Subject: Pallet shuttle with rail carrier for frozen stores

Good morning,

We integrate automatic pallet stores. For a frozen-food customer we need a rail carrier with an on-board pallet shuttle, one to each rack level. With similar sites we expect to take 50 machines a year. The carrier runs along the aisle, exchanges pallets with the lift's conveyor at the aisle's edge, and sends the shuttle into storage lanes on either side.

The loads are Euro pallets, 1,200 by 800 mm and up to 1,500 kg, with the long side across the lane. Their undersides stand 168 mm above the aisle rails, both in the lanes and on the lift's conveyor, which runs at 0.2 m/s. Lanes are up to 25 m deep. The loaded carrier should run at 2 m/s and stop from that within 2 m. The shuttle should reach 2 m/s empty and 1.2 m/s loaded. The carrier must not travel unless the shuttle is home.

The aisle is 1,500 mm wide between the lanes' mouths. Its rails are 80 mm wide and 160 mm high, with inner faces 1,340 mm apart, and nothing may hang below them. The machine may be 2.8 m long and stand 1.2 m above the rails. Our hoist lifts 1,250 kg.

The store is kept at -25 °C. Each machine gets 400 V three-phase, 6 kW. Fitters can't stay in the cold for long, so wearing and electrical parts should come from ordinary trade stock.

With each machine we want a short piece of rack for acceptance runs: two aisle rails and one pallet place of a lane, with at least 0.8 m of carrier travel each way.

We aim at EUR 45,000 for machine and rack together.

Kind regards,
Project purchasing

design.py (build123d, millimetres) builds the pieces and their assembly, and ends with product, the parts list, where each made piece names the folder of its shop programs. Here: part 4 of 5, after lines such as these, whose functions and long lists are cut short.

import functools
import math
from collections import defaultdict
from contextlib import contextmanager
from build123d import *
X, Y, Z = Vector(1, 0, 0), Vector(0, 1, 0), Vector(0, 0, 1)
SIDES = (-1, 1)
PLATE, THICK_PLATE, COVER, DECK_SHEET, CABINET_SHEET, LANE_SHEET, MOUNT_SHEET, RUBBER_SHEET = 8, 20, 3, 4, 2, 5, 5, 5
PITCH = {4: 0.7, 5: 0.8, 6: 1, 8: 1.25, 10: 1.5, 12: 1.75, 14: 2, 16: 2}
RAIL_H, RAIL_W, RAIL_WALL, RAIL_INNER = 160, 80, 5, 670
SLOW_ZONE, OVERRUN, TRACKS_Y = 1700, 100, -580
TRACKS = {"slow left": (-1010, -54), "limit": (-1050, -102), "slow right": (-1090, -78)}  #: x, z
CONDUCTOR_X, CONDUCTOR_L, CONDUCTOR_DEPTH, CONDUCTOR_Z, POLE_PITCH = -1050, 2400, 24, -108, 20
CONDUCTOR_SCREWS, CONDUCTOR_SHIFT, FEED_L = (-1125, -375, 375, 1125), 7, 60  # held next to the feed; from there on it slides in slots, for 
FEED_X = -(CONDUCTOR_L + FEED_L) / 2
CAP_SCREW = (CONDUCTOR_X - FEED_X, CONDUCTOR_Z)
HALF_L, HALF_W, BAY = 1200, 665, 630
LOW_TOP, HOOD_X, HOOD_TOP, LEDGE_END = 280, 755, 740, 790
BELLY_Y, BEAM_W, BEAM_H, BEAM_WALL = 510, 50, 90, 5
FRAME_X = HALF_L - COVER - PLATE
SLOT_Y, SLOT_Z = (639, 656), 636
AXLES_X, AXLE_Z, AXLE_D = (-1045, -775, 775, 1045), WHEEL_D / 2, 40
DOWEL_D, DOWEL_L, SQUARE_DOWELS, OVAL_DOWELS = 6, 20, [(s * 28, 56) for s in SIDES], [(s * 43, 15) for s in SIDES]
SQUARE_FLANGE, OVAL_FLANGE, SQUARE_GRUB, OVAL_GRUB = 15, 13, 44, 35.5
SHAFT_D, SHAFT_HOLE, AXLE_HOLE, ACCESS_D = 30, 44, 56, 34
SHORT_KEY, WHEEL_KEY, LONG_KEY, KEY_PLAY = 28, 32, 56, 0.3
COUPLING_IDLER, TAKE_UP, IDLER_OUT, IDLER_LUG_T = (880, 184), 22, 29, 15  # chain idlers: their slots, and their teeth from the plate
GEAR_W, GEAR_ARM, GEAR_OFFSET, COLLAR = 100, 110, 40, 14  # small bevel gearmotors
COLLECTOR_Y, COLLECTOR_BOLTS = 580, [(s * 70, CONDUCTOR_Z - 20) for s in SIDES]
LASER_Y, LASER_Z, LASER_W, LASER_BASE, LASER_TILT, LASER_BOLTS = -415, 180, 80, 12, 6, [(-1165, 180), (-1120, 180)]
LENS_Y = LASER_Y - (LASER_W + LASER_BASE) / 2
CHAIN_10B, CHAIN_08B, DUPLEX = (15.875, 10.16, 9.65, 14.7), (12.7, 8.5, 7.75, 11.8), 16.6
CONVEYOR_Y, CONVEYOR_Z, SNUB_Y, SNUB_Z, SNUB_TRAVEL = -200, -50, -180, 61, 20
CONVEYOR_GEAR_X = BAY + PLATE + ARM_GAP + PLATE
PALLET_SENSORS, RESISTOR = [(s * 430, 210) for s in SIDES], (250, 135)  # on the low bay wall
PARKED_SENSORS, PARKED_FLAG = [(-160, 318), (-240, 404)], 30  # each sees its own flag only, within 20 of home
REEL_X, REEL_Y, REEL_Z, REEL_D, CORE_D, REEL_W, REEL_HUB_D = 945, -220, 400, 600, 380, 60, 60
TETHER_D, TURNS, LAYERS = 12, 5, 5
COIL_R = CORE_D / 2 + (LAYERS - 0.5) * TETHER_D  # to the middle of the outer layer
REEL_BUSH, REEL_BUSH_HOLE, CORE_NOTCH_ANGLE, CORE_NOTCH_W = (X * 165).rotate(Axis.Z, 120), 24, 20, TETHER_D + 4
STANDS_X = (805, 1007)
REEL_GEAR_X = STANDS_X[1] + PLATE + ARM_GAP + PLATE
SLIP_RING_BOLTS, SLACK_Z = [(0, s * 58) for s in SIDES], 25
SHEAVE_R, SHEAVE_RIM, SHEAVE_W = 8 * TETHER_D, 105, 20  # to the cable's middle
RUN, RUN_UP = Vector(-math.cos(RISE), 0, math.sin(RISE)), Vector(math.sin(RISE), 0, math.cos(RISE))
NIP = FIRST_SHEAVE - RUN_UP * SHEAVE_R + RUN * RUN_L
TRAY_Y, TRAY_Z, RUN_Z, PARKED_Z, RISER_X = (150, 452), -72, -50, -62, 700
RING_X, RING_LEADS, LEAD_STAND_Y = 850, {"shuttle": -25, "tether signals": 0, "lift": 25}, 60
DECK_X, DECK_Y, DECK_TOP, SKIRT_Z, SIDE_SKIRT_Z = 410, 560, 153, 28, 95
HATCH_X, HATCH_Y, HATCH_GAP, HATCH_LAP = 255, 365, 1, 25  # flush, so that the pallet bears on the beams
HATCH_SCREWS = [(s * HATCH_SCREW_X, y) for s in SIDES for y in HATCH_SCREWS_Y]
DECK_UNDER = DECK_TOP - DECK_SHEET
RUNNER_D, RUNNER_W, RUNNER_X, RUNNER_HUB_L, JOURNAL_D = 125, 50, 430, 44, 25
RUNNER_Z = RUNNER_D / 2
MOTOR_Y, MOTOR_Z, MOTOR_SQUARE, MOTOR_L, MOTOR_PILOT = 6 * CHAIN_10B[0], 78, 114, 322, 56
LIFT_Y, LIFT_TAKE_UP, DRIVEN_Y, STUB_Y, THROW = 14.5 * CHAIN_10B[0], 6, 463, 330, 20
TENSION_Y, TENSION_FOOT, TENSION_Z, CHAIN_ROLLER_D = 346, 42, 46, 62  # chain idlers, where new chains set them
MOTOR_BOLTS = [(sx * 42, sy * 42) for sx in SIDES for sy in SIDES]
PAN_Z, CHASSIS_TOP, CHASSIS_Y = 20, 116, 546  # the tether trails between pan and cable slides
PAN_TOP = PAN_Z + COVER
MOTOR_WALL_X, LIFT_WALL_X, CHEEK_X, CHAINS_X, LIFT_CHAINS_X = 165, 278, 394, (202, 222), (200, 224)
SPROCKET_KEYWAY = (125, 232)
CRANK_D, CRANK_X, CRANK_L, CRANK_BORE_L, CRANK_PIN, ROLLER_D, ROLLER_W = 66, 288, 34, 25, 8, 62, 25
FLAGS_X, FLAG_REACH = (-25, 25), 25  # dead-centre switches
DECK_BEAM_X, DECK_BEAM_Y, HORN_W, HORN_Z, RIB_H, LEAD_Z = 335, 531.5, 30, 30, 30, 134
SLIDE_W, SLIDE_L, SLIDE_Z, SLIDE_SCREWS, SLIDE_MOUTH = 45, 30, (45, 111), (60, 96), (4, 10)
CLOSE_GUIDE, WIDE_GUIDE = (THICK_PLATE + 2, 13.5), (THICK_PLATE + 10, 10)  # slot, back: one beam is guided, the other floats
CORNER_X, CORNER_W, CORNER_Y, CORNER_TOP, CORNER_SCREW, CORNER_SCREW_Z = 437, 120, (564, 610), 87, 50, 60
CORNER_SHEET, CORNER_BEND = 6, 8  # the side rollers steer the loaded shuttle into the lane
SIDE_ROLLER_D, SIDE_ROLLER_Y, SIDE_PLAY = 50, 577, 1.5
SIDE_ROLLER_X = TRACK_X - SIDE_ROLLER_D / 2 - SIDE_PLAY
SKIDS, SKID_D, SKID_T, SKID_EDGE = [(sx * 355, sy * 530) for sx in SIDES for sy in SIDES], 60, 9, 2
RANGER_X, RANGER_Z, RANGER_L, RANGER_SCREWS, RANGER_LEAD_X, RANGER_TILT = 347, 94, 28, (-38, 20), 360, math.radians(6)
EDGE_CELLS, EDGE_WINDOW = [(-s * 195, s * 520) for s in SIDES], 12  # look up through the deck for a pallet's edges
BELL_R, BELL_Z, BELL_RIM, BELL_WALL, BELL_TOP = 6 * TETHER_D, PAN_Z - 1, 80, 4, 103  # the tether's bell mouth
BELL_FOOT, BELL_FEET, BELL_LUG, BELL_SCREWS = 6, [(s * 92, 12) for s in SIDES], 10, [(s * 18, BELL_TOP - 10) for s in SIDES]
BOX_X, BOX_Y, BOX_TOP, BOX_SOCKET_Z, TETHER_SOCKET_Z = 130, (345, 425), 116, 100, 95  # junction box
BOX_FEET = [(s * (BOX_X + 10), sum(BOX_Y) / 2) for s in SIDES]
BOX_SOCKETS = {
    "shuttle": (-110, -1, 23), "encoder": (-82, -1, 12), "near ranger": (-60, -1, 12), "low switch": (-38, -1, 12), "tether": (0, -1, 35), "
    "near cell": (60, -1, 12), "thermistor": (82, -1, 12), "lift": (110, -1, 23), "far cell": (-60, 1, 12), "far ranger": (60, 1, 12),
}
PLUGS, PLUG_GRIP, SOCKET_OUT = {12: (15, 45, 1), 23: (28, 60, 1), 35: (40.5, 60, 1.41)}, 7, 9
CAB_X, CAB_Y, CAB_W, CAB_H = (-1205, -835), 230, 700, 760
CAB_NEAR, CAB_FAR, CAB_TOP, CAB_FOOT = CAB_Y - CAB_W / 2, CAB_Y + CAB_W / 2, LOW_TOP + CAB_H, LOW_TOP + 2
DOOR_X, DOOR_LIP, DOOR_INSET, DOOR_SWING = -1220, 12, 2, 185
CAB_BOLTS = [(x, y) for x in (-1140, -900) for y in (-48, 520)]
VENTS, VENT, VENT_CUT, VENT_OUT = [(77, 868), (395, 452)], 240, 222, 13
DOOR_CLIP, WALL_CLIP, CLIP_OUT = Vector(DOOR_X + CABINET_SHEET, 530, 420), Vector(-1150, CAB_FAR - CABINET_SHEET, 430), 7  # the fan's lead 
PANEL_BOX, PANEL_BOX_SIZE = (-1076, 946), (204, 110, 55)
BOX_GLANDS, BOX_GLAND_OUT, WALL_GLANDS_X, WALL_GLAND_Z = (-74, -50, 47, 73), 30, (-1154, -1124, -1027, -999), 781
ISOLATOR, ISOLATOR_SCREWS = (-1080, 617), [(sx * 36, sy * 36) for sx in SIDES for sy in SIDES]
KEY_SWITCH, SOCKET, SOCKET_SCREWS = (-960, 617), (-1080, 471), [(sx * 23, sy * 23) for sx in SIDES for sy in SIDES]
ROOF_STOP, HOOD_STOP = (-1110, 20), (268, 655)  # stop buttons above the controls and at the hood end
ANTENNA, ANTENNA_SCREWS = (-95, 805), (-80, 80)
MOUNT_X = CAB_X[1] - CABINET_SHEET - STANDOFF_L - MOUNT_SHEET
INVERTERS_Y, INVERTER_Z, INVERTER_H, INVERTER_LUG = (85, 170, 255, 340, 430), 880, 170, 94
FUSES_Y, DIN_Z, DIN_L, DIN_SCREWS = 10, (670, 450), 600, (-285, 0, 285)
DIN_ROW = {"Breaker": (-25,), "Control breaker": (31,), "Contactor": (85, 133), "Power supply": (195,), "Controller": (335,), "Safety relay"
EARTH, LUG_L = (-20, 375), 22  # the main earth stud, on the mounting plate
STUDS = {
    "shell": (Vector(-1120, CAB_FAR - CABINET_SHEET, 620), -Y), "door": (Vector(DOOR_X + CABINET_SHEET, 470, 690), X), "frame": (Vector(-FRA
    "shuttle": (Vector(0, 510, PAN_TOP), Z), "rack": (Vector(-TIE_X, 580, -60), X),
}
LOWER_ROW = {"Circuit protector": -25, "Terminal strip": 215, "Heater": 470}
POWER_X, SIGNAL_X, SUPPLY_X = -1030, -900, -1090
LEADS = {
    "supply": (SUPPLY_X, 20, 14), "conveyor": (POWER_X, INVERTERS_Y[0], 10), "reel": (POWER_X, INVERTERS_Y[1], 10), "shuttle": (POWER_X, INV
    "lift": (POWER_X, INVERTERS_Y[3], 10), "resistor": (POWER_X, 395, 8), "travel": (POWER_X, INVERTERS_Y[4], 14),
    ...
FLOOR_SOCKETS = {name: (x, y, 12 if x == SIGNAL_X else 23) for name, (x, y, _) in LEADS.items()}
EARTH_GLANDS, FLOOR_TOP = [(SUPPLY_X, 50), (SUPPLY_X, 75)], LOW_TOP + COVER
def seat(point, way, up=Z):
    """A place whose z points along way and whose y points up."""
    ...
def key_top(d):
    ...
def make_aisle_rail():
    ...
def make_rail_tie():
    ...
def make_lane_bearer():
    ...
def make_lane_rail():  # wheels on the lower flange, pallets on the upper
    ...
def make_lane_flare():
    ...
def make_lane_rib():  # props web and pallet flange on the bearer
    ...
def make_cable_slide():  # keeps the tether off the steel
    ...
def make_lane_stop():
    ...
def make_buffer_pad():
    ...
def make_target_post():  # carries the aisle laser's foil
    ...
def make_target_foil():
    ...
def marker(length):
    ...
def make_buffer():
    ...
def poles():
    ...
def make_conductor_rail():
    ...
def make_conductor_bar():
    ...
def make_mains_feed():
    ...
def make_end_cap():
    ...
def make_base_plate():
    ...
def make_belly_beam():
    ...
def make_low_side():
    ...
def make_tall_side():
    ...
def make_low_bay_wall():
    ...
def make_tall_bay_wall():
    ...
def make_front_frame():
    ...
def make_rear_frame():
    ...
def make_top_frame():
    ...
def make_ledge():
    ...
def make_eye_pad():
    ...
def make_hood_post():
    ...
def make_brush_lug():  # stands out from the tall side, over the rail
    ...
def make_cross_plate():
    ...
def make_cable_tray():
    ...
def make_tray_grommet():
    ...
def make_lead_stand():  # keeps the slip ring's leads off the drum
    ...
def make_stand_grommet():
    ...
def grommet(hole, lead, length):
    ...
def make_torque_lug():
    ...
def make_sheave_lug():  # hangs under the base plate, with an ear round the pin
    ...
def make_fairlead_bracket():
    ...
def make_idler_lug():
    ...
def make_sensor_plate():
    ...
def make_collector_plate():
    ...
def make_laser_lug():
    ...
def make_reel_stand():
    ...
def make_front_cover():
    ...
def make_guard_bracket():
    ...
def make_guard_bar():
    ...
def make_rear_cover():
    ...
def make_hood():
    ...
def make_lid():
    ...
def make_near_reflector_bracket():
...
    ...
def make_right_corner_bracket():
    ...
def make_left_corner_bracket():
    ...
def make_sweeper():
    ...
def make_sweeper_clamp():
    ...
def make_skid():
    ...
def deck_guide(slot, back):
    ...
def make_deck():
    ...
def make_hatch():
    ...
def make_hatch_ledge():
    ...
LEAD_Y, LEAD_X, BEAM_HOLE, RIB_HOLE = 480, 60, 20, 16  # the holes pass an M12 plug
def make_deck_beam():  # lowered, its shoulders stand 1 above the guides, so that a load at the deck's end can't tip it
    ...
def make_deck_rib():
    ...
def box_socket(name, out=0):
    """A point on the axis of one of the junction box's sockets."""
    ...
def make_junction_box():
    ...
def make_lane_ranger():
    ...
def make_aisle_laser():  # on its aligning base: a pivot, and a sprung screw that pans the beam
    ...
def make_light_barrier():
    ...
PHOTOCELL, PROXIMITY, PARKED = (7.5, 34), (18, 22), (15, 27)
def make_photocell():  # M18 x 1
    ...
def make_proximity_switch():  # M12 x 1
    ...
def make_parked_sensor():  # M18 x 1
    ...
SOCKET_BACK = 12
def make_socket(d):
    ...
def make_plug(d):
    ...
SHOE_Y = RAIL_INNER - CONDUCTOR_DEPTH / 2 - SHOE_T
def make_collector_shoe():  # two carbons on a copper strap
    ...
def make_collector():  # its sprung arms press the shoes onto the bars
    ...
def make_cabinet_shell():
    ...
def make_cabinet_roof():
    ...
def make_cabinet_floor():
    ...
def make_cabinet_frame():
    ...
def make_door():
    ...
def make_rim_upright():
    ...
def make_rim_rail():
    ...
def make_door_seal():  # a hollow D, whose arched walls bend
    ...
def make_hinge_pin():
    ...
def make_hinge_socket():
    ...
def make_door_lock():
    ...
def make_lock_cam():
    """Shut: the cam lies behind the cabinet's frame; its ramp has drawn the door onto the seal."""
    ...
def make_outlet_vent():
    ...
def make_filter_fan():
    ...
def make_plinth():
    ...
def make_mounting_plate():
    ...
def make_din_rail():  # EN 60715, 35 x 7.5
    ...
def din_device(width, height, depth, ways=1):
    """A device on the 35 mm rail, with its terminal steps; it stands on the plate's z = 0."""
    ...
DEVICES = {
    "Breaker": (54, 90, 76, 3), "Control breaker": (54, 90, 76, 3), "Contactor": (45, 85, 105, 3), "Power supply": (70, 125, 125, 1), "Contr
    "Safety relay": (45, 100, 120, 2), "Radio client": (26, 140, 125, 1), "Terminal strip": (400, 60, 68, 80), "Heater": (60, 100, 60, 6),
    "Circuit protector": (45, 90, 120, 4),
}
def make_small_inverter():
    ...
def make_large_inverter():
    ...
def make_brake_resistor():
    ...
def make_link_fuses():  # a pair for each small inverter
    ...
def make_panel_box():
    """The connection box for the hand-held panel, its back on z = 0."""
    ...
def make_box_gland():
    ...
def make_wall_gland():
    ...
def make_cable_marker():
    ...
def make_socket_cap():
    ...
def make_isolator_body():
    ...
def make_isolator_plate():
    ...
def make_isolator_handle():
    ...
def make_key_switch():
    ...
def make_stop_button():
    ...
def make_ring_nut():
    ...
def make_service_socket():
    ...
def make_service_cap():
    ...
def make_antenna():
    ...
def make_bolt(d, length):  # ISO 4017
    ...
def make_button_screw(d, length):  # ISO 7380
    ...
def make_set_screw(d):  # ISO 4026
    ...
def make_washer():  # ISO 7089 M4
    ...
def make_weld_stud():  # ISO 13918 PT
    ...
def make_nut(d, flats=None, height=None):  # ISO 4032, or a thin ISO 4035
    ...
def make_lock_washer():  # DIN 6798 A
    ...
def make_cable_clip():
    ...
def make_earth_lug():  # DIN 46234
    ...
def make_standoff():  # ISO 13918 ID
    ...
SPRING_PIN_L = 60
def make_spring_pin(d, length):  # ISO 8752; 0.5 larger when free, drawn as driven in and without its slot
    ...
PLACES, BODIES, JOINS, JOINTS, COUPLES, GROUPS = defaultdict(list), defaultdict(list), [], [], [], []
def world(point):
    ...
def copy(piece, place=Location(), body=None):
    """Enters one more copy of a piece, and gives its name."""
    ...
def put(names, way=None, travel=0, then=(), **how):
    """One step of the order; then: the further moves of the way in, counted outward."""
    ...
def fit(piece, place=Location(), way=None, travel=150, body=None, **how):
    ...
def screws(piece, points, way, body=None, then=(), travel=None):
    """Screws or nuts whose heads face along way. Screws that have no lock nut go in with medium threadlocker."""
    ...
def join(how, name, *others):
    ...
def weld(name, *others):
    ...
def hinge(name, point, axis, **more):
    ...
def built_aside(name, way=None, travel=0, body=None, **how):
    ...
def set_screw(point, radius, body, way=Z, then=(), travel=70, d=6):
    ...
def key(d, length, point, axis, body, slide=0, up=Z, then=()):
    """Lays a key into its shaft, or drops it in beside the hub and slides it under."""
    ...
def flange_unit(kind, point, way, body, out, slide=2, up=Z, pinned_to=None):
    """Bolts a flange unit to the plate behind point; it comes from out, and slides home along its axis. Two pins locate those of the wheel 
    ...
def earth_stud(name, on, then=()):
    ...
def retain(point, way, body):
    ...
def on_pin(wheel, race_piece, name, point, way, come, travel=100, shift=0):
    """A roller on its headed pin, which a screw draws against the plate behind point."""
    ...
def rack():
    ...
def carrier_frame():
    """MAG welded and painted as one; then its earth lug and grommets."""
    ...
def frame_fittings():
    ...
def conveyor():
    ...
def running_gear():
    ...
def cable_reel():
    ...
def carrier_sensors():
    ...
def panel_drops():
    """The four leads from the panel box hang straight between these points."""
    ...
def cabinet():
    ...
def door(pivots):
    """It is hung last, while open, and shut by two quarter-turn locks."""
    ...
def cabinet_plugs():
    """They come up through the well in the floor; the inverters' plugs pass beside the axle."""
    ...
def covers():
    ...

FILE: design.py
def shuttle_chassis():
    pan = fit("Chassis pan", Pos(0, 0, PAN_Z))
    walls = [weld(fit("Motor wall", Pos(s * (MOTOR_WALL_X + PLATE / 2), 0, 0) * Rot(0, 0, 90 - s * 90), Z), pan) for s in SIDES]
    walls += [weld(fit("Lift wall", Pos(s * (LIFT_WALL_X + PLATE / 2), 0, 0), Z), pan) for s in SIDES]
    weld(fit("Switch lug", Pos(0, SWITCH_Y, 0), Z), pan)
    ends = [weld(fit("Chassis end", Pos(0, s * CHASSIS_Y, 0) * Rot(0, 0, 90 - s * 90), Z), pan, *walls) for s in SIDES]
    for s in SIDES:
        cheek = weld(fit("Chassis cheek", Pos(s * (CHEEK_X + PLATE / 2), 0, 0), s * X), pan, *ends)
        for t in SIDES:
            weld(fit("Right corner bracket" if s == t else "Left corner bracket", Pos(s * CORNER_X, 0, 0) * Rot(0, 0, 90 - t * 90), t * Y), cheek)
    for s, wall, end in zip(SIDES, walls[1::-1], ends):
        weld(fit("Cell lug", Pos(0, 0, CHASSIS_TOP) * Rot(0, 0, 90 + s * 90), Z), wall, end)
    for x, y in PARKED_SENSORS:
        weld(fit("Parked flag", Pos(x, y, PAN_Z), -Z), pan)
    earth_stud("shuttle", pan, [Z * 150])


def chain_drive(case, output, wheel, side, body, strands):
    """A planetary gearmotor with two sprockets, dropped into the slot of its wall."""
    way, face = side * X, Vector(side * MOTOR_WALL_X, side * MOTOR_Y, MOTOR_Z)
    with built_aside(case.lower(), Z, 150):
        put([copy(case, seat(face, way)), copy(output, seat(face, way), body)])
        wheels = []
        for x, hub, key_at in zip(strands, (-way, way), MOTOR_KEYS):
            point = face + way * (x - MOTOR_WALL_X)
            key(SHAFT_D, SHORT_KEY, face + way * key_at, way, body)
            wheels.append(fit(wheel, seat(point, hub), way, 90, body))
            set_screw(point + hub * SPROCKET_GRUB, key_top(SHAFT_D), body)
    screws("Bolt M8x20", [face + way * PLATE + Y * u + Z * v for u, v in MOTOR_BOLTS], way, then=[Z * 150], travel=90)
    return wheels


def driven_sprocket(wheel, shaft, point, centre, body):
    way = X if point.X > 0 else -X
    name = fit(wheel, seat(point, -way), Z, 100, body)
    fit(shaft, seat(centre, X), X, 1000, body)
    key(SHAFT_D, SHORT_KEY, point - way * 10, way, body, SPROCKET_KEYWAY[0] + SHORT_KEY / 2 + 12 - abs(point.X))
    set_screw(point - way * SPROCKET_GRUB, key_top(SHAFT_D), body)
    return name

def shuttle_travel():
    motor = hinge("shuttle motor", (0, MOTOR_Y, MOTOR_Z), X)
    drivers = chain_drive("Shuttle gearmotor", "Shuttle output", "Shuttle sprocket", 1, motor, CHAINS_X)
    for t, x, driver, end in zip((1, -1), CHAINS_X, drivers, ("far", "near")):
        centre = Vector(0, t * DRIVEN_Y, RUNNER_Z)
        axle = hinge(f"{end} shuttle axle", centre, X)
        for n, s in enumerate(SIDES, 1):
            flange_unit("Oval", centre + X * s * CHEEK_X, -s * X, axle, Z * 150, pinned_to=f"Chassis cheek-{n}")
        wheel = driven_sprocket("Shuttle sprocket", "Shuttle axle", centre + X * x, centre, axle)
        pin = Vector(x - IDLER_OUT, t * TENSION_Y, TENSION_Z)
        if t < 0:
            fit("Tension block", seat(pin, -X), Z)
        idler = on_pin("Shuttle idler", "Shuttle idler race", f"{end} shuttle idler", pin, X, Z, 150)
        screws("Bolt M10x25" if t > 0 else "Bolt M10x45", [(MOTOR_WALL_X, pin.Y, pin.Z)], -X)
        chain = fit("Short shuttle chain" if t > 0 else "Long shuttle chain", seat((x, 0, 0), X), in_place="wound")
        COUPLES.append({"follows": f"{end} shuttle idler", "drive": axle, "between": [idler, wheel], "belt": chain, "crossed": True})
        treads = []
        for s, side in zip(SIDES, ("left", "right")):
            out, hub = s * X, centre + X * s * RUNNER_X
            set_screw(centre + out * (CHEEK_X - OVAL_GRUB), SHAFT_D / 2, axle)
            key(JOURNAL_D, SHORT_KEY, centre + out * RUNNER_KEY_X, X, axle)
            treads.append(put([copy("Runner centre", seat(hub, out), axle), copy("Runner tyre", seat(hub, out), axle)], out, 60)[1])
            retain(hub + out * RUNNER_HUB_L, out, axle)
            stub = Vector(s * (CHEEK_X + PLATE), t * STUB_Y, RUNNER_Z)
            fit("Stub pin", seat(stub, out), out, 20)
            retain(stub - out * PLATE, -out, None)
            place, idle = seat(stub + out * STUB_COLLAR, out), hinge(f"{end} {side} runner", stub + out * (STUB_COLLAR + RUNNER_HUB_L / 2), X)
            idle_tread = put([copy("Idle runner tyre", place, idle), copy("Idle runner centre", place, idle), copy("Idle runner race", place)], out, 60)[0]
            retain(stub + out * (STUB_COLLAR + RUNNER_HUB_L), out, None)
            COUPLES.append({"follows": idle, "drive": "shuttle", "friction": True, "between": [idle_tread, "Base plate-1"]})
            roll = Vector(s * SIDE_ROLLER_X, t * SIDE_ROLLER_Y, CORNER_TOP - CORNER_SHEET)
            on_pin("Side roller", "Side roller race", f"{end} {side} side roller", roll, -Z, -Z)
            screws("Button screw M10x20", [roll + Z * CORNER_SHEET], Z)
            front = Vector(s * CORNER_X, t * CORNER_Y[1], CORNER_SCREW_Z)
            fit("Sweeper", seat(front, t * Y), t * Y, 20)
            fit("Sweeper clamp", seat(front + Y * t * RUBBER_SHEET, t * Y), t * Y, 20)
            screws("Button screw M4x12", [front + X * u * CORNER_SCREW + Y * t * (RUBBER_SHEET + COVER) for u in SIDES], t * Y)
        if t > 0:
            COUPLES.append({"follows": axle, "drive": "shuttle", "friction": True, "between": [treads[0], "Base plate-1"]})
            COUPLES.append({"follows": motor, "drive": axle, "between": [driver, wheel], "belt": chain})
        else:
            COUPLES.append({"follows": axle, "drive": motor, "between": [wheel, driver], "belt": chain})


def shuttle_lift():
    motor = hinge("lift", (0, -MOTOR_Y, MOTOR_Z), X, range=[0, 180])
    drivers = chain_drive("Lift gearmotor", "Lift output", "Lift sprocket", -1, motor, LIFT_CHAINS_X)
    for t, x, driver, end in zip(SIDES, LIFT_CHAINS_X, drivers, ("near", "far")):
        centre = Vector(0, t * LIFT_Y, MOTOR_Z)
        shaft = hinge(f"{end} lift shaft", centre, X)
        for s in SIDES:
            flange_unit("Oval", centre + X * s * LIFT_WALL_X, -s * X, shaft, Z * 150)
        ring = centre + X * CHAINS_X[t < 0]
        put([copy("Chain roller", seat(ring, -X), hinge(f"{end} chain roller", ring, X, on=shaft)), copy("Chain roller race", seat(ring, -X), shaft)], Z, 100)
        wheel = driven_sprocket("Lift sprocket", "Lift shaft", centre - X * x, centre, shaft)
        set_screw(ring - X * CHAIN_ROLLER_GRUB, SHAFT_D / 2, shaft)
        chain = fit("Short lift chain" if t < 0 else "Long lift chain", seat((-x, 0, 0), X), in_place="wound")
        COUPLES.append({"follows": shaft, "drive": motor, "between": [wheel, driver], "belt": chain})
        for s, side in zip(SIDES, ("left", "right")):
            out, name = s * X, f"{end} {side} lift roller"
            set_screw(centre + out * (LIFT_WALL_X - OVAL_GRUB), SHAFT_D / 2, shaft)
            pin = centre + out * (CRANK_X + CRANK_L) - Z * THROW
            with built_aside(name, out, CRANK_BORE_L + 2, shaft, then=[Z * 120]):
                crank = fit("Eccentric", seat(centre + out * CRANK_X, out))
                put([copy("Lift roller", seat(pin, out), hinge(name, pin + out * ROLLER_W / 2, X)), copy("Lift roller race", seat(pin, out))], out, 30)
                retain(pin + out * ROLLER_W, out, shaft)
            cross_pin = fit("Spring pin", Pos(centre + out * (CRANK_X + CRANK_PIN_Z) - Z * SPRING_PIN_L / 2), Z, 70, shaft)
            join("press", cross_pin, crank, f"Lift shaft-{(t + 3) // 2}")
    for x, s in zip(FLAGS_X, SIDES):
        screws("Cap screw M8x10", [(x, -LIFT_Y + s * SHAFT_D / 2, MOTOR_Z)], s * Y, "near lift shaft", [Z * 100])
    screws("Proximity switch", [(x, SWITCH_Y, MOTOR_Z) for x in FLAGS_X], -Y)


def deck():
    with built_aside("deck", Z, 150, "deck"):
        plate = fit("Deck")
        beams = [weld(fit("Deck beam", Pos(s * DECK_BEAM_X, 0, 0), -Z), plate) for s in SIDES]
        ribs = [weld(fit("Deck rib", Pos(0, s * HATCH_Y, 0), -Z), plate, *beams) for s in SIDES]
        for s in SIDES:
            weld(fit("Hatch ledge", Pos(s * HATCH_X, 0, DECK_UNDER) * Rot(0, 0, 90 - s * 90), -Z), plate)
        join("press", fit("Rib grommet", seat((-LEAD_X, -HATCH_Y - PLATE / 2, LEAD_Z), -Y), -Y, 20, then=[-Z * 150]), ribs[0])
        for s, beam in zip(SIDES, beams):
            join("press", fit("Beam grommet", seat((s * (DECK_BEAM_X - THICK_PLATE / 2), s * LEAD_Y, LEAD_Z - 8), -s * X), -s * X, 30, then=[-Z * 150]), beam)
            point = Vector(s * RANGER_X, s * DECK_Y, RANGER_Z)
            fit("Lane ranger", seat(point, s * Y), s * Y, 40)
            screws("Cap screw M4x30", [point + Y * s * (RANGER_L - 2) + Z * z for z in RANGER_SCREWS], s * Y)
    fit("Hatch", Pos(0, 0, DECK_UNDER), Z, 50, "deck")
    screws("Sunk screw M4x8", [(x, y, DECK_TOP) for x, y in HATCH_SCREWS], Z, "deck")


def shuttle():
    def bolt_down(feet):
        screws("Sunk screw M4x16", [(x, y, PAN_Z) for x, y in feet], -Z)
        screws("Lock nut M4", [(x, y, PAN_TOP + BELL_FOOT) for x, y in feet], Z, travel=150)

    shuttle_chassis()
    screws("Skid", [(x, y, PAN_Z) for x, y in SKIDS], -Z)
    screws("Sunk screw M6x20", [(x, y, PAN_Z - SKID_T) for x, y in SKIDS], -Z)
    screws("Lock nut M6", [(x, y, PAN_TOP) for x, y in SKIDS], Z, travel=150)
    with built_aside("bell mouth", Z, 150):
        for s in SIDES:
            fit("Bell mouth", Rot(0, 0, 90 - s * 90), s * Y, 30)
        screws("Cap screw M4x30", [(x, BELL_LUG, z) for x, z in BELL_SCREWS], Y)
        screws("Lock nut M4", [(x, -BELL_LUG, z) for x, z in BELL_SCREWS], -Y)
    bolt_down(bell_feet())
    for s, (x, y) in zip(SIDES, EDGE_CELLS):
        screws("Photocell", [(x, y, CHASSIS_TOP)], -Z, then=[-Y * s * 60, Z * 100], travel=10)
    shuttle_lift()
    shuttle_travel()
    fit("Junction box", way=Z)
    bolt_down(BOX_FEET)
    for name, (_, side, d) in BOX_SOCKETS.items():
        screws({12: "Signal plug", 23: "Power plug", 35: "Tether plug"}[d], [box_socket(name, SOCKET_OUT - PLUG_GRIP)], side * Y, then=[Z * 100], travel=PLUG_GRIP + 2)
    for t in SIDES:
        put([copy(piece, Pos(s * DECK_BEAM_X, t * CHASSIS_Y, 0) * Rot(0, 0, 90 - t * 90)) for s, piece in zip(SIDES, ("Wide deck guide", "Deck guide"))], Z, 100)
        for s, piece in zip(SIDES, ("Sunk screw M8x16", "Sunk screw M8x20")):
            screws(piece, [(s * DECK_BEAM_X, t * (CHASSIS_Y + PLATE), z) for z in SLIDE_SCREWS], t * Y)
    deck()


SWITCH_Y = -LIFT_Y - FLAG_REACH - PROXIMITY[0]
CAP_AT = (-1048, CAB_NEAR - 16, 770)


def build():
    rack()
    with built_aside("carrier", Z, 400, "carrier"):
        carrier_frame()
        frame_fittings()
        conveyor()
        running_gear()
        cable_reel()
        carrier_sensors()
        with built_aside("cabinet", Z, 100):
            pivots = cabinet()
        screws("Bolt M8x16", [(x, y, LOW_TOP + COVER) for x, y in CAB_BOLTS], Z, then=[-X * 400], travel=60)
        cabinet_plugs()
        covers()
    along_rail = X * 2 * HALF_L
    shoes = [copy("Collector shoe", Pos(CONDUCTOR_X, SHOE_Y, CONDUCTOR_Z + z), "carrier") for z in poles()]
    put([copy("Collector", Pos(CONDUCTOR_X, COLLECTOR_Y + PLATE, CONDUCTOR_Z), "carrier"), *shoes], X, along_rail.X, [Z * 400])
    screws("Cap screw M6x20", [(CONDUCTOR_X + x, COLLECTOR_Y, z) for x, z in COLLECTOR_BOLTS], -Y, "carrier", [along_rail, Z * 400])
    fit("End cap", Pos(CAP_SCREW[0], RAIL_INNER, CONDUCTOR_Z), X, HALF_L + 100, then=[Z * 400])
    screws("Button screw M5x30", [(CAP_SCREW[0], RAIL_INNER - CONDUCTOR_DEPTH, CONDUCTOR_Z)], -Y, then=[X * (HALF_L + 100), Z * 400], travel=35)
    with built_aside("shuttle", Z, 300, "shuttle"):
        shuttle()
    door(pivots)


def placed(piece, shape):
    return [place * shape for place in PLACES[piece]]


# ---------------------------------------------------------------- wiring


def lead(d, finish, *way, body="carrier"):
    """A cable through corners, bent at 3.3 diameters or at the radius that follows a corner's x, y, z; a body's name among them hands the rest of it to that body."""
    corners, through = [], []
    for item in way:
        if isinstance(item, str):
            body = item
        else:
            x, y, z, *wide = item
            corners.append((body, Vector(x, y, z), *((wide[0], 4) if wide else (3.3 * d, 1))))
    for k, (body, point, radius, steps) in enumerate(corners):
        before = (point - corners[k - 1][1]).normalized() if k else None
        after = (corners[k + 1][1] - point).normalized() if k + 1 < len(corners) else before
        before = before or after
        turn = math.radians(before.get_angle(after))
        start = point - before * radius * math.tan(turn / 2)
        through.append([body, world(start), list(before)])
        if turn > 0.001:
            inward = (after - before * before.dot(after)).normalized()
            for a in (turn * (n + 1) / steps for n in range(steps)):
                through.append([body, world(start + (before * math.sin(a) + inward * (1 - math.cos(a))) * radius), list(before * math.cos(a) + inward * math.sin(a))])
    return {"d": d, "finish": finish, "through": through}


def shoe_lead(z):
    return [(CONDUCTOR_X, y, CONDUCTOR_Z + z) for y in (SHOE_Y, COLLECTOR_Y - 15)]


def earth_leads():
    """From the collector to the main stud, and from the earth terminals, which sit on the same plate, to the frame, shell and door; the shuttle's comes from its junction box, the rack's from the conductor rail's feed."""
    colour, (x, y), run = "green-yellow plastic", EARTH_GLANDS[0], CONDUCTOR_Z - 4
    lugs = {name: point + way * 4.7 - (Y if way.Z else Z) * LUG_L for name, (point, way) in STUDS.items()}
    main, foot, top = Vector(MOUNT_X - 3.7, EARTH[0], EARTH[1] - LUG_L), *(DIN_Z[1] + s * DEVICES["Terminal strip"][1] / 2 for s in SIDES)
    shell, leaf, frame, pan, rack_lug = (lugs[name] for name in ("shell", "door", "frame", "shuttle", "rack"))
    frame_y, feed = EARTH_GLANDS[1][1], Vector(CONDUCTOR_X + FEED_X - FEED_L / 2, RAIL_INNER - CONDUCTOR_DEPTH / 2, CONDUCTOR_Z - 20)
    return [
        lead(5, colour, *shoe_lead(poles()[0]), (x + 18, BELLY_Y + 5, run), (x + 18, 120, run), (x + 18, y, -40), (x, y, 0), (x, y, 320), (-1000, main.Y, 320), (main.X, main.Y, 320), main),
        lead(5, colour, (SIGNAL_X, frame_y, foot), (SIGNAL_X, frame_y, 345), (x, frame_y, 345), (x, frame_y, 90), (frame.X, frame.Y, 90), frame),
        lead(4, colour, (SIGNAL_X, 385, top), (SIGNAL_X, 385, 560), (shell.X, shell.Y, 560), shell),
        lead(4, colour, (SIGNAL_X, 365, top), (SIGNAL_X, 365, 570), (-1100, 490, 590), (-1165, 530, 520), "door", (leaf.X + 20, leaf.Y, 610), (leaf.X, leaf.Y, 630), leaf),  # sags, for the door's swing
        lead(4, colour, (pan.X, BOX_Y[1], pan.Z), pan, body="shuttle"),
        lead(4, colour, feed, (rack_lug.X, feed.Y, feed.Z), (rack_lug.X, rack_lug.Y, feed.Z), rack_lug, body="rack"),
    ]


def field_wiring():
    """Each lead inside the cabinet to its socket; from its plug down into the low housing, under the bay and up into the hood."""
    over, under, inside = 190, 168, []
    terminals, inverters = DIN_Z[1] - DEVICES["Terminal strip"][1] / 2, INVERTER_Z - INVERTER_H / 2

    def plugged(name):
        x, y, d = FLOOR_SOCKETS[name]
        return (x, y, FLOOR_TOP + SOCKET_BACK), (x, y, LOW_TOP - SOCKET_OUT + PLUG_GRIP - PLUGS[d][1])

    def local(name, z, *rest):
        (x, y, d), (socket, plug) = LEADS[name], plugged(name)
        finish, top, aside = ("orange plastic", inverters, [(x, y, under), (SIGNAL_X, y, under)]) if x == POWER_X else ("grey plastic", terminals, [])
        inside.append(lead(d, finish, (x, y, top), socket))
        return lead(d, finish, plug, *aside, (SIGNAL_X, y, z), *rest)

    def across(name, x, z, *rest):
        y = LEADS[name][1]
        return local(name, RUN_Z, (RISER_X, y, RUN_Z), (RISER_X, y, over), (x, y, over), (x, y, z), *rest)

    ring_y, reel_x, reel_z = REEL_Y + 80, REEL_GEAR_X + GEAR_W / 2, REEL_Z + GEAR_OFFSET
    supply_y, supply_z, (socket, plug) = LEADS["supply"][1], CONDUCTOR_Z - 4, plugged("supply")
    sheath = (SUPPLY_X, BELLY_Y + 15, supply_z)
    conveyor_box = Vector(-CONVEYOR_GEAR_X - GEAR_W - 25, CONVEYOR_Y + 200, CONVEYOR_Z + GEAR_OFFSET)
    leads = [
        *[lead(5, colour, *shoe_lead(z), sheath) for z, colour in zip(poles()[1:], ("brown plastic", "black plastic", "grey plastic"))],
        lead(14, "black rubber", sheath, (SUPPLY_X, supply_y, supply_z), plug),
        lead(14, "black rubber", socket, (SUPPLY_X, supply_y, ISOLATOR[1] - 22), (SUPPLY_X, CAB_NEAR + 82, ISOLATOR[1] - 22)),
        local("conveyor", conveyor_box.Z, (conveyor_box.X, INVERTERS_Y[0], conveyor_box.Z), conveyor_box),
        across("reel", reel_x, reel_z + 85, (reel_x, REEL_Y - 120, reel_z + 85)),
        across("reel encoder", reel_x, reel_z + 135, (reel_x, REEL_Y - 343, reel_z + 135), (reel_x, REEL_Y - 343, reel_z + 30)),
        across("travel", AXLES_X[3] - 125, AXLE_Z + 250),
        across("encoder", AXLES_X[3] - 180, AXLE_Z + 590, (AXLES_X[3] - 25, LEADS["encoder"][1], AXLE_Z + 590)),
        across("hood stop", FRAME_X - 70, HOOD_STOP[1], (FRAME_X + PLATE - 40, *HOOD_STOP)),
        *[across(name, RING_X, REEL_Z + z, (RING_X, ring_y, REEL_Z + z)) for name, z in RING_LEADS.items()],
        *[across(name, 805, 590, (805, s * 647, 590), (805, s * 647, SLOT_Z + 2)) for name, s in (("near barrier", -1), ("far barrier", 1))],
        across("slack", RISER_X + 35, SLACK_Z, (RISER_X + 35, REEL_Y, SLACK_Z), (STANDS_X[0] - PHOTOCELL[1], REEL_Y, SLACK_Z)),
        *[local(f"parked {n}", PARKED_Z, (x, y, PARKED_Z), (x, y, -PLATE - PARKED[1])) for n, (x, y) in enumerate(PARKED_SENSORS, 1)],
        local("laser", LASER_Z, (SIGNAL_X, LENS_Y, LASER_Z), (-1081, LENS_Y, LASER_Z)),
    ]
    for name, (y, z) in zip(("near pallet", "far pallet"), PALLET_SENSORS):
        x = SIGNAL_X + 60
        leads.append(local(name, z, (x, LEADS[name][1], z), (x, y, z), (-BAY - PLATE - PHOTOCELL[1], y, z)))
    for s, name in zip(SIDES, ("thermal switch", "resistor")):
        x, y, z = SIGNAL_X + 62, RESISTOR[0] + s * 12, RESISTOR[1] - 70
        leads.append(local(name, z, (x, LEADS[name][1], z), (x, y, z), (-BAY - PLATE - 75, y, z)))
    for name, (x, z) in TRACKS.items():
        y, level = TRACKS_Y + PHOTOCELL[1], -136
        leads.append(local(name, level, (x, LEADS[name][1], level), (x, y + 20, level), (x, y + 20, z), (x, y, z)))
    return inside + leads


def cabinet_wiring():
    row, wall = {name: [Vector(MOUNT_X - 35, y, DIN_Z[0]) for y in places] for name, places in DIN_ROW.items()}, CAB_NEAR + CABINET_SHEET
    row.update({name: [Vector(MOUNT_X - 25, y, DIN_Z[1])] for name, y in LOWER_ROW.items()})

    def terminal(name, side, along=0, out=0, n=0):
        """A terminal on top of (1) or under (-1) a rail device."""
        return row[name][n] + Z * side * DEVICES[name][1] / 2 + Y * along - X * out

    def bridge(d, finish, a, b, z):
        return lead(d, finish, a, (a.X, a.Y, z), (b.X, b.Y, z), b)

    def inlet(y, x):
        return Vector(x, y, INVERTER_Z + INVERTER_H / 2)

    power, low, bus, lime, link, safe = "black plastic", "blue plastic", "purple plastic", "#8fb52e plastic", "red plastic", "yellow plastic"
    strip_y, travel_y = LOWER_ROW["Terminal strip"], INVERTERS_Y[4]
    feed, panel = terminal("Breaker", 1, -10), PANEL_BOX[1] - PANEL_BOX_SIZE[1] / 2
    leaf, side = DOOR_CLIP + X * CLIP_OUT, WALL_CLIP - Y * CLIP_OUT
    leads = [
        lead(8, power, (-1070, wall + 80, 640), (-1070, 30, 640), (-1070, 30, 755), (feed.X, feed.Y, 755), feed),
        bridge(6, power, terminal("Breaker", 1, 12), terminal("Control breaker", 1), 742),
        bridge(8, power, terminal("Breaker", -1), terminal("Contactor", -1, -8), 575),
        bridge(8, power, terminal("Contactor", 1, -8), terminal("Contactor", 1, 8, n=1), 745),
        bridge(6, power, terminal("Control breaker", -1, -12, 14), terminal("Power supply", -1, -15, 14), 555),
        bridge(5, power, terminal("Control breaker", -1, 12, -14), terminal("Heater", 1, 0, -4), 530),
        bridge(4, low, terminal("Power supply", -1, 20, 43), terminal("Circuit protector", 1, 15, 53), 560),
        bridge(4, low, terminal("Circuit protector", 1, -15, 46), terminal("Safety relay", -1, 0, 36), 545),
        bridge(5, low, terminal("Circuit protector", -1, 15, -9), terminal("Terminal strip", -1, -185, -9), 385),
        bridge(6, safe, terminal("Safety relay", -1, 0, 10), terminal("Terminal strip", 1, 182, 20), 550),
        lead(4, safe, terminal("Safety relay", 1, -10, 32), (MOUNT_X - 67, DIN_ROW["Safety relay"][0] - 10, INVERTER_Z - INVERTER_H / 2)),
        *[bridge(4, safe, inlet(a + 15, -940), inlet(b - 15, -940), 985) for a, b in zip(INVERTERS_Y, INVERTERS_Y[1:])],
        bridge(4, low, terminal("Controller", 1, 80), terminal("Safety relay", 1, -10), 748),
        bridge(4, low, terminal("Controller", 1, 60, 12), terminal("Radio client", 1, 0, 12), 762),
        bridge(4, low, terminal("Safety relay", -1, -10, 30), terminal("Contactor", -1, 12, 30, 1), 590),
        bridge(4, low, terminal("Safety relay", -1, 10, 30), terminal("Contactor", -1, 12, 30), 578),
        *[lead(6, "grey plastic", terminal("Controller", -1, u, 0), terminal("Terminal strip", 1, DIN_ROW["Controller"][0] + u - strip_y, 10)) for u in (-60, -20, 20, 60)],
        lead(8, power, terminal("Contactor", -1, -8, 22, 1), (-919, 125, 500), (-1085, 125, 500), (-1085, 125, 1005), (-1085, travel_y, 1005), (-1030, travel_y, 1005), inlet(travel_y, -1030)),
        lead(8, link, inlet(travel_y + 30, -945), (-945, travel_y + 30, 1012), (-885, travel_y + 30, 1012), (-885, FUSES_Y, 1012), inlet(FUSES_Y, -885)),
        *[lead(6, link, inlet(28 - 10 * k, -912), (-912, 28 - 10 * k, 995), (-985 - 10 * k, 28 - 10 * k, 995), (-985 - 10 * k, y, 995), inlet(y, -985 - 10 * k)) for k, y in enumerate(INVERTERS_Y[:4])],
        *[bridge(5, bus, inlet(a + 15, -960), inlet(b - 15, -960), 990) for a, b in zip(INVERTERS_Y, INVERTERS_Y[1:])],
        lead(5, bus, terminal("Controller", 1, 0, 14), (-911, 335, 765), (-960, 335, 765), (-960, 335, INVERTER_Z - INVERTER_H / 2)),
        lead(4, low, (KEY_SWITCH[0], CAB_NEAR + 40, KEY_SWITCH[1]), (KEY_SWITCH[0], -62, KEY_SWITCH[1]), (KEY_SWITCH[0], -62, 515), (-889, 30, 515), terminal("Terminal strip", 1, -185, 2)),
        lead(4, safe, (*ROOF_STOP, CAB_TOP - 40), (*ROOF_STOP, 760), (ROOF_STOP[0], 471, 760), (-929, 471, 760), terminal("Safety relay", 1, 10, 32)),
        lead(5, bus, (SOCKET[0], CAB_NEAR + 25, SOCKET[1]), (SOCKET[0], -60, SOCKET[1]), (-1000, -60, 370), (-889, -20, 370), (-889, 22, 370), terminal("Terminal strip", -1, -193, 2)),
        lead(4, low, (DOOR_X + 64, *VENTS[1]), (-1138, *VENTS[1]), (-1138, leaf.Y, VENTS[1][1]), (leaf.X, leaf.Y, VENTS[1][1]), leaf, (leaf.X, leaf.Y, 340),
             "carrier", (side.X, side.Y, 340), side, (side.X, side.Y, 530), (-1060, 408, 530), (-889, 408, 530), terminal("Terminal strip", 1, 193, 2), body="door"),
        lead(4, power, (CAB_X[1], *ANTENNA), (-884, *ANTENNA), (-884, ANTENNA[0], 772), (-884, 502, 772), terminal("Radio client", 1, 0, -13)),
        lead(1, "grey plastic", (CAP_AT[0], CAP_AT[1], panel), Vector(*CAP_AT) - Z * 16),
    ]
    for k, ((top, foot), finish) in enumerate(zip(panel_drops(), (lime, lime, "light grey plastic", "light grey plastic"))):
        end = terminal("Safety relay", 1, 18 - 18 * k, 42) if finish == lime else terminal("Controller", 1, -24 - 12 * k, 18)
        x, y = -985 + 10 * k, -20 - 12 * k
        level = [(u, v, WALL_GLAND_Z) for u, v in ((foot.X, y), (x, y), (x, end.Y), (end.X, end.Y))]
        leads.append(lead(5, finish, (top.X, top.Y, panel + 9), top, foot, *level, end))
    return leads


def tether_and_shuttle_wiring():
    ring, over, grey = STANDS_X[0] + PLATE + SLIP_L + SLIP_COLLAR / 2, 142, "grey plastic"

    def plug(name):
        return box_socket(name, SOCKET_OUT - PLUG_GRIP + PLUGS[BOX_SOCKETS[name][2]][1])

    def to_box(name, x, z=over):
        """Over the shuttle's motor and the far lift shaft."""
        return (x, 165, z), (BOX_SOCKETS[name][0], 255, plug(name).Z), plug(name)

    first_turn = REEL_X + (REEL_W - TETHER_D) / 2 - 1
    rotor, bush = ((REEL_Y + p.X, REEL_Z + p.Y) for p in (REEL_BUSH.normalized() * 40, REEL_BUSH))
    inner_end = [(ring, *rotor), (ring, *bush), (first_turn, *bush), (first_turn, REEL_Y + 10, REEL_Z + (CORE_D + TETHER_D) / 2, 5 * TETHER_D)]
    wound = [(REEL_X, REEL_Y + u, REEL_Z + v) for u, v in ((145, 190), (COIL_R, 55), (COIL_R, 0))]
    bell = BELL_R + TETHER_D / 2
    rise = Vector(bell, 0, BELL_Z + BELL_R) - NIP
    slope = math.acos(bell / rise.length) + math.atan2(rise.X, rise.Z)
    leads = [
        lead(TETHER_D, "orange plastic", *inner_end, *wound, body="reel"),
        lead(TETHER_D, "orange plastic", wound[-1], (REEL_X, 0, 60), (*(NIP + RUN * (REEL_X - NIP.X) / RUN.X), SHEAVE_R), NIP,
             "shuttle", (0, 0, NIP.Z + NIP.X * math.tan(slope), bell), (0, 0, over - 2), *to_box("tether", 0, over - 2)),
    ]
    for s, names in zip((1, -1), (("shuttle", "encoder"), ("lift", "thermistor"))):
        for name, d, finish, along in zip(names, (10, 6), ("orange plastic", grey), MOTOR_LEADS):
            x, y = s * (MOTOR_WALL_X + along), s * (MOTOR_Y - MOTOR_SQUARE / 2 - MOTOR_PLUG_OUT)
            leads.append(lead(d, finish, (x, y, MOTOR_Z + MOTOR_PLUG_TOP), (x, y, over), *to_box(name, x), body="shuttle"))
    for x, name in zip(FLAGS_X, ("low switch", "high switch")):
        rear = SWITCH_Y - PROXIMITY[1]
        leads.append(lead(4, grey, (x, rear, MOTOR_Z), (x, rear - 25, MOTOR_Z), (x, rear - 25, over), *to_box(name, x), body="shuttle"))
    z, x = LEAD_Z - 8, RANGER_LEAD_X
    near, far = ([(u, v, CHASSIS_TOP - PHOTOCELL[1]), (u, v, RUNNER_Z - 4), (math.copysign(LEAD_X, u), v, RUNNER_Z - 4), (math.copysign(LEAD_X, u), v, BOX_SOCKET_Z)] for u, v in EDGE_CELLS)
    return leads + [
        lead(5, grey, (-x, -DECK_Y, z), (-x, -LEAD_Y, z), (-LEAD_X, -LEAD_Y, z), (-LEAD_X, -400, LEAD_Z), (-LEAD_X, -340, LEAD_Z),
             "shuttle", (-LEAD_X, -170, over), *to_box("near ranger", -LEAD_X), body="deck"),
        lead(5, grey, (x, DECK_Y, z), (x, LEAD_Y, z), (300, LEAD_Y, z), "shuttle", (140, 510, z), (LEAD_X, 510, BOX_SOCKET_Z), plug("far ranger"), body="deck"),
        lead(5, grey, *near, (LEAD_X, -215, BOX_SOCKET_Z), (LEAD_X, -170, over), *to_box("near cell", LEAD_X), body="shuttle"),
        lead(5, grey, *far, plug("far cell"), body="shuttle"),
    ]


# ---------------------------------------------------------------- parts list

S235, S355, DC01, C45, CRMO, POM = "mild steel S235", "structural steel S355", "steel DC01", "steel C45", "alloy steel 42CrMo4", "acetal (POM)"
RED, GREY, RACK, ZINC, BRIGHT, CHAIN = "#d8181c paint", "#dcd8d0 paint", "#a8a394 paint", "zinc steel", "steel", "blackened steel"
IRON, TREAD, HOUSING, MOTOR = "#38332f paint", "#bfa78c plastic", "#2f5a44 paint", "#5d6b78 paint"
BLACK, DARK, SWITCHGEAR, VENT_GREY, RUBBER = "black plastic", "dark grey plastic", "light grey plastic", "#e2ded6 plastic", "black rubber"


def made(folder, material, finish):
    return {"folder": folder, "material": material, "finish": finish}


def bought(name, material=None, finish=None, grams=None, threads=None):
    entry = {"bought": name, "material": material, "finish": finish, "grams": grams, "threads": threads}
    return {word: value for word, value in entry.items() if value}


def thread(male, d, pitch, start, end):
    return {"male": male, "d": d, "pitch": pitch, "from": list(start), "to": list(end)}


def stud(d, pitch, tip):
    return [thread(True, d, pitch, (0, 0, 0), (0, 0, tip))]


def tapped(d, points, depth, pitch=None):
    return [thread(False, d, pitch or PITCH[d], (u, v, 0), (u, v, depth)) for u, v in points]


def grub(z, inner, outer, d=6):
    return [thread(False, d, PITCH[d], (0, outer, z), (0, inner, z))]


if __name__ == "__main__":
    build()
    assembly = Compound(children=[
        *placed("Aisle rail", make_aisle_rail()),  # Aisle rail
        *placed("Rail tie", make_rail_tie()),  # Rail tie
        *placed("Lane bearer", make_lane_bearer()),  # Lane bearer
        *placed("Lane rail", make_lane_rail()),  # Lane rail
        *placed("Lane flare", make_lane_flare()),  # Lane flare
        *placed("Lane rib", make_lane_rib()),  # Lane rib
        *placed("Lane stop", make_lane_stop()),  # Lane stop
        *placed("Buffer pad", make_buffer_pad()),  # Buffer pad
        *placed("Target post", make_target_post()),  # Target post
        *placed("Base plate", make_base_plate()),  # Base plate
        *placed("Belly beam", make_belly_beam()),  # Belly beam
        *placed("Low side", make_low_side()),  # Low side
        *placed("Tall side", make_tall_side()),  # Tall side
        *placed("Low bay wall", make_low_bay_wall()),  # Low bay wall
        *placed("Tall bay wall", make_tall_bay_wall()),  # Tall bay wall
        *placed("Front frame", make_front_frame()),  # Front frame
        *placed("Rear frame", make_rear_frame()),  # Rear frame
        *placed("Top frame", make_top_frame()),  # Top frame
        *placed("Ledge", make_ledge()),  # Ledge
        *placed("Eye pad", make_eye_pad()),  # Eye pad
        *placed("Hood post", make_hood_post()),  # Hood post
        *placed("Brush lug", make_brush_lug()),  # Brush lug
        *placed("Cross plate", make_cross_plate()),  # Cross plate
        *placed("Torque lug", make_torque_lug()),  # Torque lug
        *placed("Sheave lug", make_sheave_lug()),  # Sheave lug
        *placed("Fairlead bracket", make_fairlead_bracket()),  # Fairlead bracket
        *placed("Idler lug", make_idler_lug()),  # Idler lug
        *placed("Collector plate", make_collector_plate()),  # Collector plate
        *placed("Sensor plate", make_sensor_plate()),  # Sensor plate
        *placed("Laser lug", make_laser_lug()),  # Laser lug
        *placed("Reel stand", make_reel_stand()),  # Reel stand
        *placed("Lead stand", make_lead_stand()),  # Lead stand
        *placed("Track plate", make_track_plate()),  # Track plate
        *placed("Chain guard", make_chain_guard()),  # Chain guard
        *placed("Chain tube", make_chain_tube()),  # Chain tube
        *placed("End plate", make_end_plate()),  # End plate
        *placed("Jack lug", make_jack_lug()),  # Jack lug
        *placed("Cable tray", make_cable_tray()),  # Cable tray
        *placed("Front cover", make_front_cover()),  # Front cover
        *placed("Guard bracket", make_guard_bracket()),  # Guard bracket
        *placed("Guard bar", make_guard_bar()),  # Guard bar
        *placed("Rear cover", make_rear_cover()),  # Rear cover
        *placed("Hood", make_hood()),  # Hood
        *placed("Lid", make_lid()),  # Lid
        *placed("Plinth", make_plinth()),  # Plinth
        *placed("Near reflector bracket", make_near_reflector_bracket()),  # Near reflector bracket
        *placed("Far reflector bracket", make_far_reflector_bracket()),  # Far reflector bracket
        *placed("Pin keeper", make_pin_keeper()),  # Pin keeper
        *placed("Tension block", make_tension_block()),  # Tension block
        *placed("Sweeper clamp", make_sweeper_clamp()),  # Sweeper clamp
        *placed("Long torque arm", make_long_torque_arm()),  # Long torque arm
        *placed("Short torque arm", make_short_torque_arm()),  # Short torque arm
        *placed("Idle axle", make_idle_axle()),  # Idle axle
        *placed("Driven axle", make_driven_axle()),  # Driven axle
        *placed("Conveyor shaft", make_conveyor_shaft()),  # Conveyor shaft
        *placed("Reel shaft", make_reel_shaft()),  # Reel shaft
        *placed("Shuttle axle", make_shuttle_axle()),  # Shuttle axle
        *placed("Lift shaft", make_lift_shaft()),  # Lift shaft

        *placed("Eccentric", make_eccentric()),  # Eccentric
        *placed("Stub pin", make_stub_pin()),  # Stub pin
        *placed("Roller pin", make_roller_pin()),  # Roller pin
        *placed("Idler pin", make_idler_pin()),  # Idler pin
        *placed("Retaining disc", make_retaining_disc()),  # Retaining disc
        *placed("Hub cap", make_hub_cap()),  # Hub cap
        *placed("Wheel spacer", make_wheel_spacer()),  # Wheel spacer
        *placed("Torque spacer", make_torque_spacer()),  # Torque spacer
        *placed("Sheave", make_sheave()),  # Sheave
        *placed("Skid", make_skid()),  # Skid
        *placed("Cable slide", make_cable_slide()),  # Cable slide
        *placed("Bell mouth", make_bell_mouth()),  # Bell mouth
        *placed("Wear strip", make_wear_strip()),  # Wear strip
        *placed("Sweeper", make_sweeper()),  # Sweeper
        *placed("Tray grommet", make_tray_grommet()),  # Tray grommet
        *placed("Stand grommet", make_stand_grommet()),  # Stand grommet
        *placed("Deck guide", deck_guide(*CLOSE_GUIDE)),  # Deck guide
        *placed("Wide deck guide", deck_guide(*WIDE_GUIDE)),  # Wide deck guide
        *placed("Reel flange", make_reel_flange()),  # Reel flange
        *placed("Reel core", make_reel_core()),  # Reel core
        *placed("Reel hub", make_reel_hub()),  # Reel hub
        *placed("Chassis pan", make_chassis_pan()),  # Chassis pan
        *placed("Right corner bracket", make_right_corner_bracket()),  # Right corner bracket
        *placed("Left corner bracket", make_left_corner_bracket()),  # Left corner bracket
        *placed("Deck", make_deck()),  # Deck
        *placed("Hatch", make_hatch()),  # Hatch
        *placed("Hatch ledge", make_hatch_ledge()),  # Hatch ledge
        *placed("Chassis cheek", make_chassis_cheek()),  # Chassis cheek
        *placed("Lift wall", make_lift_wall()),  # Lift wall
        *placed("Motor wall", make_motor_wall()),  # Motor wall
        *placed("Chassis end", make_chassis_end()),  # Chassis end
        *placed("Switch lug", make_switch_lug()),  # Switch lug
        *placed("Cell lug", make_cell_lug()),  # Cell lug
        *placed("Parked flag", make_parked_flag()),  # Parked flag
        *placed("Deck beam", make_deck_beam()),  # Deck beam
        *placed("Deck rib", make_deck_rib()),  # Deck rib
        *placed("Cabinet shell", make_cabinet_shell()),  # Cabinet shell
        *placed("Cabinet roof", make_cabinet_roof()),  # Cabinet roof
        *placed("Cabinet floor", make_cabinet_floor()),  # Cabinet floor
        *placed("Cabinet frame", make_cabinet_frame()),  # Cabinet frame
        *placed("Door", make_door()),  # Door
        *placed("Rim upright", make_rim_upright()),  # Rim upright
        *placed("Rim rail", make_rim_rail()),  # Rim rail
        *placed("Mounting plate", make_mounting_plate()),  # Mounting plate
        *placed("Buffer", make_buffer()),  # Buffer
        *placed("End marker", marker(2 * OVERRUN)),  # End marker
        *placed("Slow-down strip", marker(SLOW_ZONE + OVERRUN)),  # Slow-down strip
        *placed("Target foil", make_target_foil()),  # Target foil
        *placed("Conductor rail", make_conductor_rail()),  # Conductor rail
        *placed("Conductor bar", make_conductor_bar()),  # Conductor bar
        *placed("Mains feed", make_mains_feed()),  # Mains feed
        *placed("End cap", make_end_cap()),  # End cap
        *placed("Collector", make_collector()),  # Collector
        *placed("Collector shoe", make_collector_shoe()),  # Collector shoe
        *placed("Reflector", make_reflector()),  # Reflector
        *placed("Rail brush", make_rail_brush()),  # Rail brush
        *placed("Lifting eye", make_lifting_eye()),  # Lifting eye
        *placed("Wheel centre", make_wheel_centre()),  # Wheel centre
        *placed("Wheel tyre", make_wheel_tyre()),  # Wheel tyre
        *placed("Runner centre", make_runner_centre()),  # Runner centre
        *placed("Runner tyre", make_runner_tyre()),  # Runner tyre
        *placed("Idle runner centre", make_idle_runner_centre()),  # Idle runner centre
        *placed("Idle runner tyre", make_idle_runner_tyre()),  # Idle runner tyre
        *placed("Idle runner race", make_idle_runner_race()),  # Idle runner race
        *placed("Square housing", make_square_housing()),  # Square housing
        *placed("Square insert", make_square_insert()),  # Square insert
        *placed("Oval housing", make_oval_housing()),  # Oval housing
        *placed("Oval insert", make_oval_insert()),  # Oval insert
        *placed("Lift roller", make_lift_roller()),  # Lift roller
        *placed("Lift roller race", make_lift_roller_race()),  # Lift roller race
        *placed("Chain roller", make_chain_roller()),  # Chain roller
        *placed("Chain roller race", make_chain_roller_race()),  # Chain roller race
        *placed("Guide roller", make_guide_roller()),  # Guide roller
        *placed("Guide roller race", sleeve()),  # Guide roller race
        *placed("Side roller", make_side_roller()),  # Side roller
        *placed("Side roller race", sleeve()),  # Side roller race
        *placed("Idler", make_idler()),  # Idler
        *placed("Idler race", sleeve()),  # Idler race
        *placed("Coupling idler", tension_idler(CHAIN_10B)),  # Coupling idler
        *placed("Coupling idler race", sleeve()),  # Coupling idler race
        *placed("Shuttle idler", tension_idler(CHAIN_08B)),  # Shuttle idler
        *placed("Shuttle idler race", sleeve()),  # Shuttle idler race
        *placed("Coupling sprocket", make_coupling_sprocket()),  # Coupling sprocket
        *placed("Conveyor sprocket", make_conveyor_sprocket()),  # Conveyor sprocket
        *placed("Lift sprocket", make_lift_sprocket()),  # Lift sprocket
        *placed("Shuttle sprocket", make_shuttle_sprocket()),  # Shuttle sprocket
        *placed("Conveyor chain", make_conveyor_chain()),  # Conveyor chain
        *placed("Coupling chain", make_coupling_chain()),  # Coupling chain
        *placed("Short lift chain", make_lift_chain(-1)),  # Short lift chain
        *placed("Long lift chain", make_lift_chain(1)),  # Long lift chain
        *placed("Short shuttle chain", make_shuttle_chain(1)),  # Short shuttle chain
        *placed("Long shuttle chain", make_shuttle_chain(-1)),  # Long shuttle chain
        *placed("Travel gearmotor", make_travel_gearmotor()),  # Travel gearmotor
        *placed("Travel output", make_travel_output()),  # Travel output
        *placed("Conveyor gearmotor", make_conveyor_gearmotor()),  # Conveyor gearmotor
        *placed("Conveyor output", make_bevel_output()),  # Conveyor output
        *placed("Reel gearmotor", make_reel_gearmotor()),  # Reel gearmotor
        *placed("Reel output", make_bevel_output()),  # Reel output
        *placed("Shuttle gearmotor", make_planetary_gearmotor()),  # Shuttle gearmotor
        *placed("Shuttle output", make_planetary_output()),  # Shuttle output
        *placed("Lift gearmotor", make_planetary_gearmotor()),  # Lift gearmotor
        *placed("Lift output", make_planetary_output()),  # Lift output
        *placed("Rubber bush", make_rubber_bush()),  # Rubber bush
        *placed("Tether coil", make_tether_coil()),  # Tether coil
        *placed("Slip ring", make_slip_ring()),  # Slip ring
        *placed("Slip ring rotor", make_slip_ring_rotor()),  # Slip ring rotor
        *placed("Junction box", make_junction_box()),  # Junction box
        *placed("Lane ranger", make_lane_ranger()),  # Lane ranger
        *placed("Aisle laser", make_aisle_laser()),  # Aisle laser
        *placed("Light barrier", make_light_barrier()),  # Light barrier
        *placed("Photocell", make_photocell()),  # Photocell
        *placed("Proximity switch", make_proximity_switch()),  # Proximity switch
        *placed("Parked sensor", make_parked_sensor()),  # Parked sensor
        *placed("Signal socket", make_socket(12)),  # Signal socket
        *placed("Power socket", make_socket(23)),  # Power socket
        *placed("Signal plug", make_plug(12)),  # Signal plug
        *placed("Power plug", make_plug(23)),  # Power plug
        *placed("Tether plug", make_plug(35)),  # Tether plug
        *placed("Door seal", make_door_seal()),  # Door seal
        *placed("Hinge pin", make_hinge_pin()),  # Hinge pin
        *placed("Hinge socket", make_hinge_socket()),  # Hinge socket
        *placed("Door lock", make_door_lock()),  # Door lock
        *placed("Lock cam", make_lock_cam()),  # Lock cam
        *placed("Outlet vent", make_outlet_vent()),  # Outlet vent
        *placed("Filter fan", make_filter_fan()),  # Filter fan
        *placed("DIN rail", make_din_rail()),  # DIN rail
        *placed("Breaker", din_device(*DEVICES["Breaker"])),  # Breaker
        *placed("Control breaker", din_device(*DEVICES["Control breaker"])),  # Control breaker
        *placed("Contactor", din_device(*DEVICES["Contactor"])),  # Contactor
        *placed("Power supply", din_device(*DEVICES["Power supply"])),  # Power supply
        *placed("Controller", din_device(*DEVICES["Controller"])),  # Controller
        *placed("Safety relay", din_device(*DEVICES["Safety relay"])),  # Safety relay
        *placed("Radio client", din_device(*DEVICES["Radio client"])),  # Radio client
        *placed("Terminal strip", din_device(*DEVICES["Terminal strip"])),  # Terminal strip
        *placed("Heater", din_device(*DEVICES["Heater"])),  # Heater
        *placed("Circuit protector", din_device(*DEVICES["Circuit protector"])),  # Circuit protector
        *placed("Link fuses", make_link_fuses()),  # Link fuses
        *placed("Brake resistor", make_brake_resistor()),  # Brake resistor
        *placed("Conveyor inverter", make_small_inverter()),  # Conveyor inverter
        *placed("Reel inverter", make_small_inverter()),  # Reel inverter
        *placed("Shuttle inverter", make_small_inverter()),  # Shuttle inverter
        *placed("Lift inverter", make_small_inverter()),  # Lift inverter
        *placed("Travel inverter", make_large_inverter()),  # Travel inverter
        *placed("Panel box", make_panel_box()),  # Panel box
        *placed("Box gland", make_box_gland()),  # Box gland
        *placed("Wall gland", make_wall_gland()),  # Wall gland
        *placed("Gland nut", make_nut(12, 15, 3)),  # Gland nut
        *placed("Cable clip", make_cable_clip()),  # Cable clip
        *placed("Cable marker", make_cable_marker()),  # Cable marker
        *placed("Socket cap", make_socket_cap()),  # Socket cap
        *placed("Isolator body", make_isolator_body()),  # Isolator body
        *placed("Isolator plate", make_isolator_plate()),  # Isolator plate
        *placed("Isolator handle", make_isolator_handle()),  # Isolator handle
        *placed("Key switch", make_key_switch()),  # Key switch
        *placed("Stop button", make_stop_button()),  # Stop button
        *placed("Ring nut", make_ring_nut()),  # Ring nut
        *placed("Service socket", make_service_socket()),  # Service socket
        *placed("Service cap", make_service_cap()),  # Service cap
        *placed("Antenna", make_antenna()),  # Antenna
        *placed("Set screw M6x8", make_set_screw(6)),  # Set screw M6x8
        *placed("Set screw M8x8", make_set_screw(8)),  # Set screw M8x8
        *placed("Washer", make_washer()),  # Washer
        *placed("Weld stud", make_weld_stud()),  # Weld stud
        *placed("Tether bush", grommet(REEL_BUSH_HOLE, TETHER_D, COVER)),  # Tether bush
        *placed("Beam grommet", grommet(BEAM_HOLE, 5, THICK_PLATE)),  # Beam grommet
        *placed("Rib grommet", grommet(RIB_HOLE, 5, PLATE)),  # Rib grommet
        *placed("Lock washer", make_lock_washer()),  # Lock washer
        *placed("Earth lug", make_earth_lug()),  # Earth lug
        *placed("Standoff", make_standoff()),  # Standoff
        *placed("Spring pin", make_spring_pin(CRANK_PIN, SPRING_PIN_L)),  # Spring pin
        *placed("Locating pin", make_spring_pin(DOWEL_D, DOWEL_L)),  # Locating pin
        *placed("Bolt M6x16", make_bolt(6, 16)),  # Bolt M6x16
        *placed("Bolt M6x35", make_bolt(6, 35)),  # Bolt M6x35
        *placed("Bolt M8x16", make_bolt(8, 16)),  # Bolt M8x16
        *placed("Bolt M8x20", make_bolt(8, 20)),  # Bolt M8x20
        *placed("Bolt M8x40", make_bolt(8, 40)),  # Bolt M8x40
        *placed("Bolt M10x25", make_bolt(10, 25)),  # Bolt M10x25
        *placed("Bolt M10x35", make_bolt(10, 35)),  # Bolt M10x35
        *placed("Bolt M10x45", make_bolt(10, 45)),  # Bolt M10x45
        *placed("Bolt M10x50", make_bolt(10, 50)),  # Bolt M10x50
        *placed("Bolt M10x80", make_bolt(10, 80)),  # Bolt M10x80
        *placed("Bolt M14x40", make_bolt(14, 40)),  # Bolt M14x40
        *placed("Bolt M14x45", make_bolt(14, 45)),  # Bolt M14x45
        *placed("Button screw M4x8", make_button_screw(4, 8)),  # Button screw M4x8
        *placed("Button screw M4x10", make_button_screw(4, 10)),  # Button screw M4x10
        *placed("Button screw M4x12", make_button_screw(4, 12)),  # Button screw M4x12
        *placed("Button screw M4x16", make_button_screw(4, 16)),  # Button screw M4x16
        *placed("Button screw M5x6", make_button_screw(5, 6)),  # Button screw M5x6
        *placed("Button screw M5x8", make_button_screw(5, 8)),  # Button screw M5x8
        *placed("Button screw M5x10", make_button_screw(5, 10)),  # Button screw M5x10
        *placed("Button screw M5x20", make_button_screw(5, 20)),  # Button screw M5x20
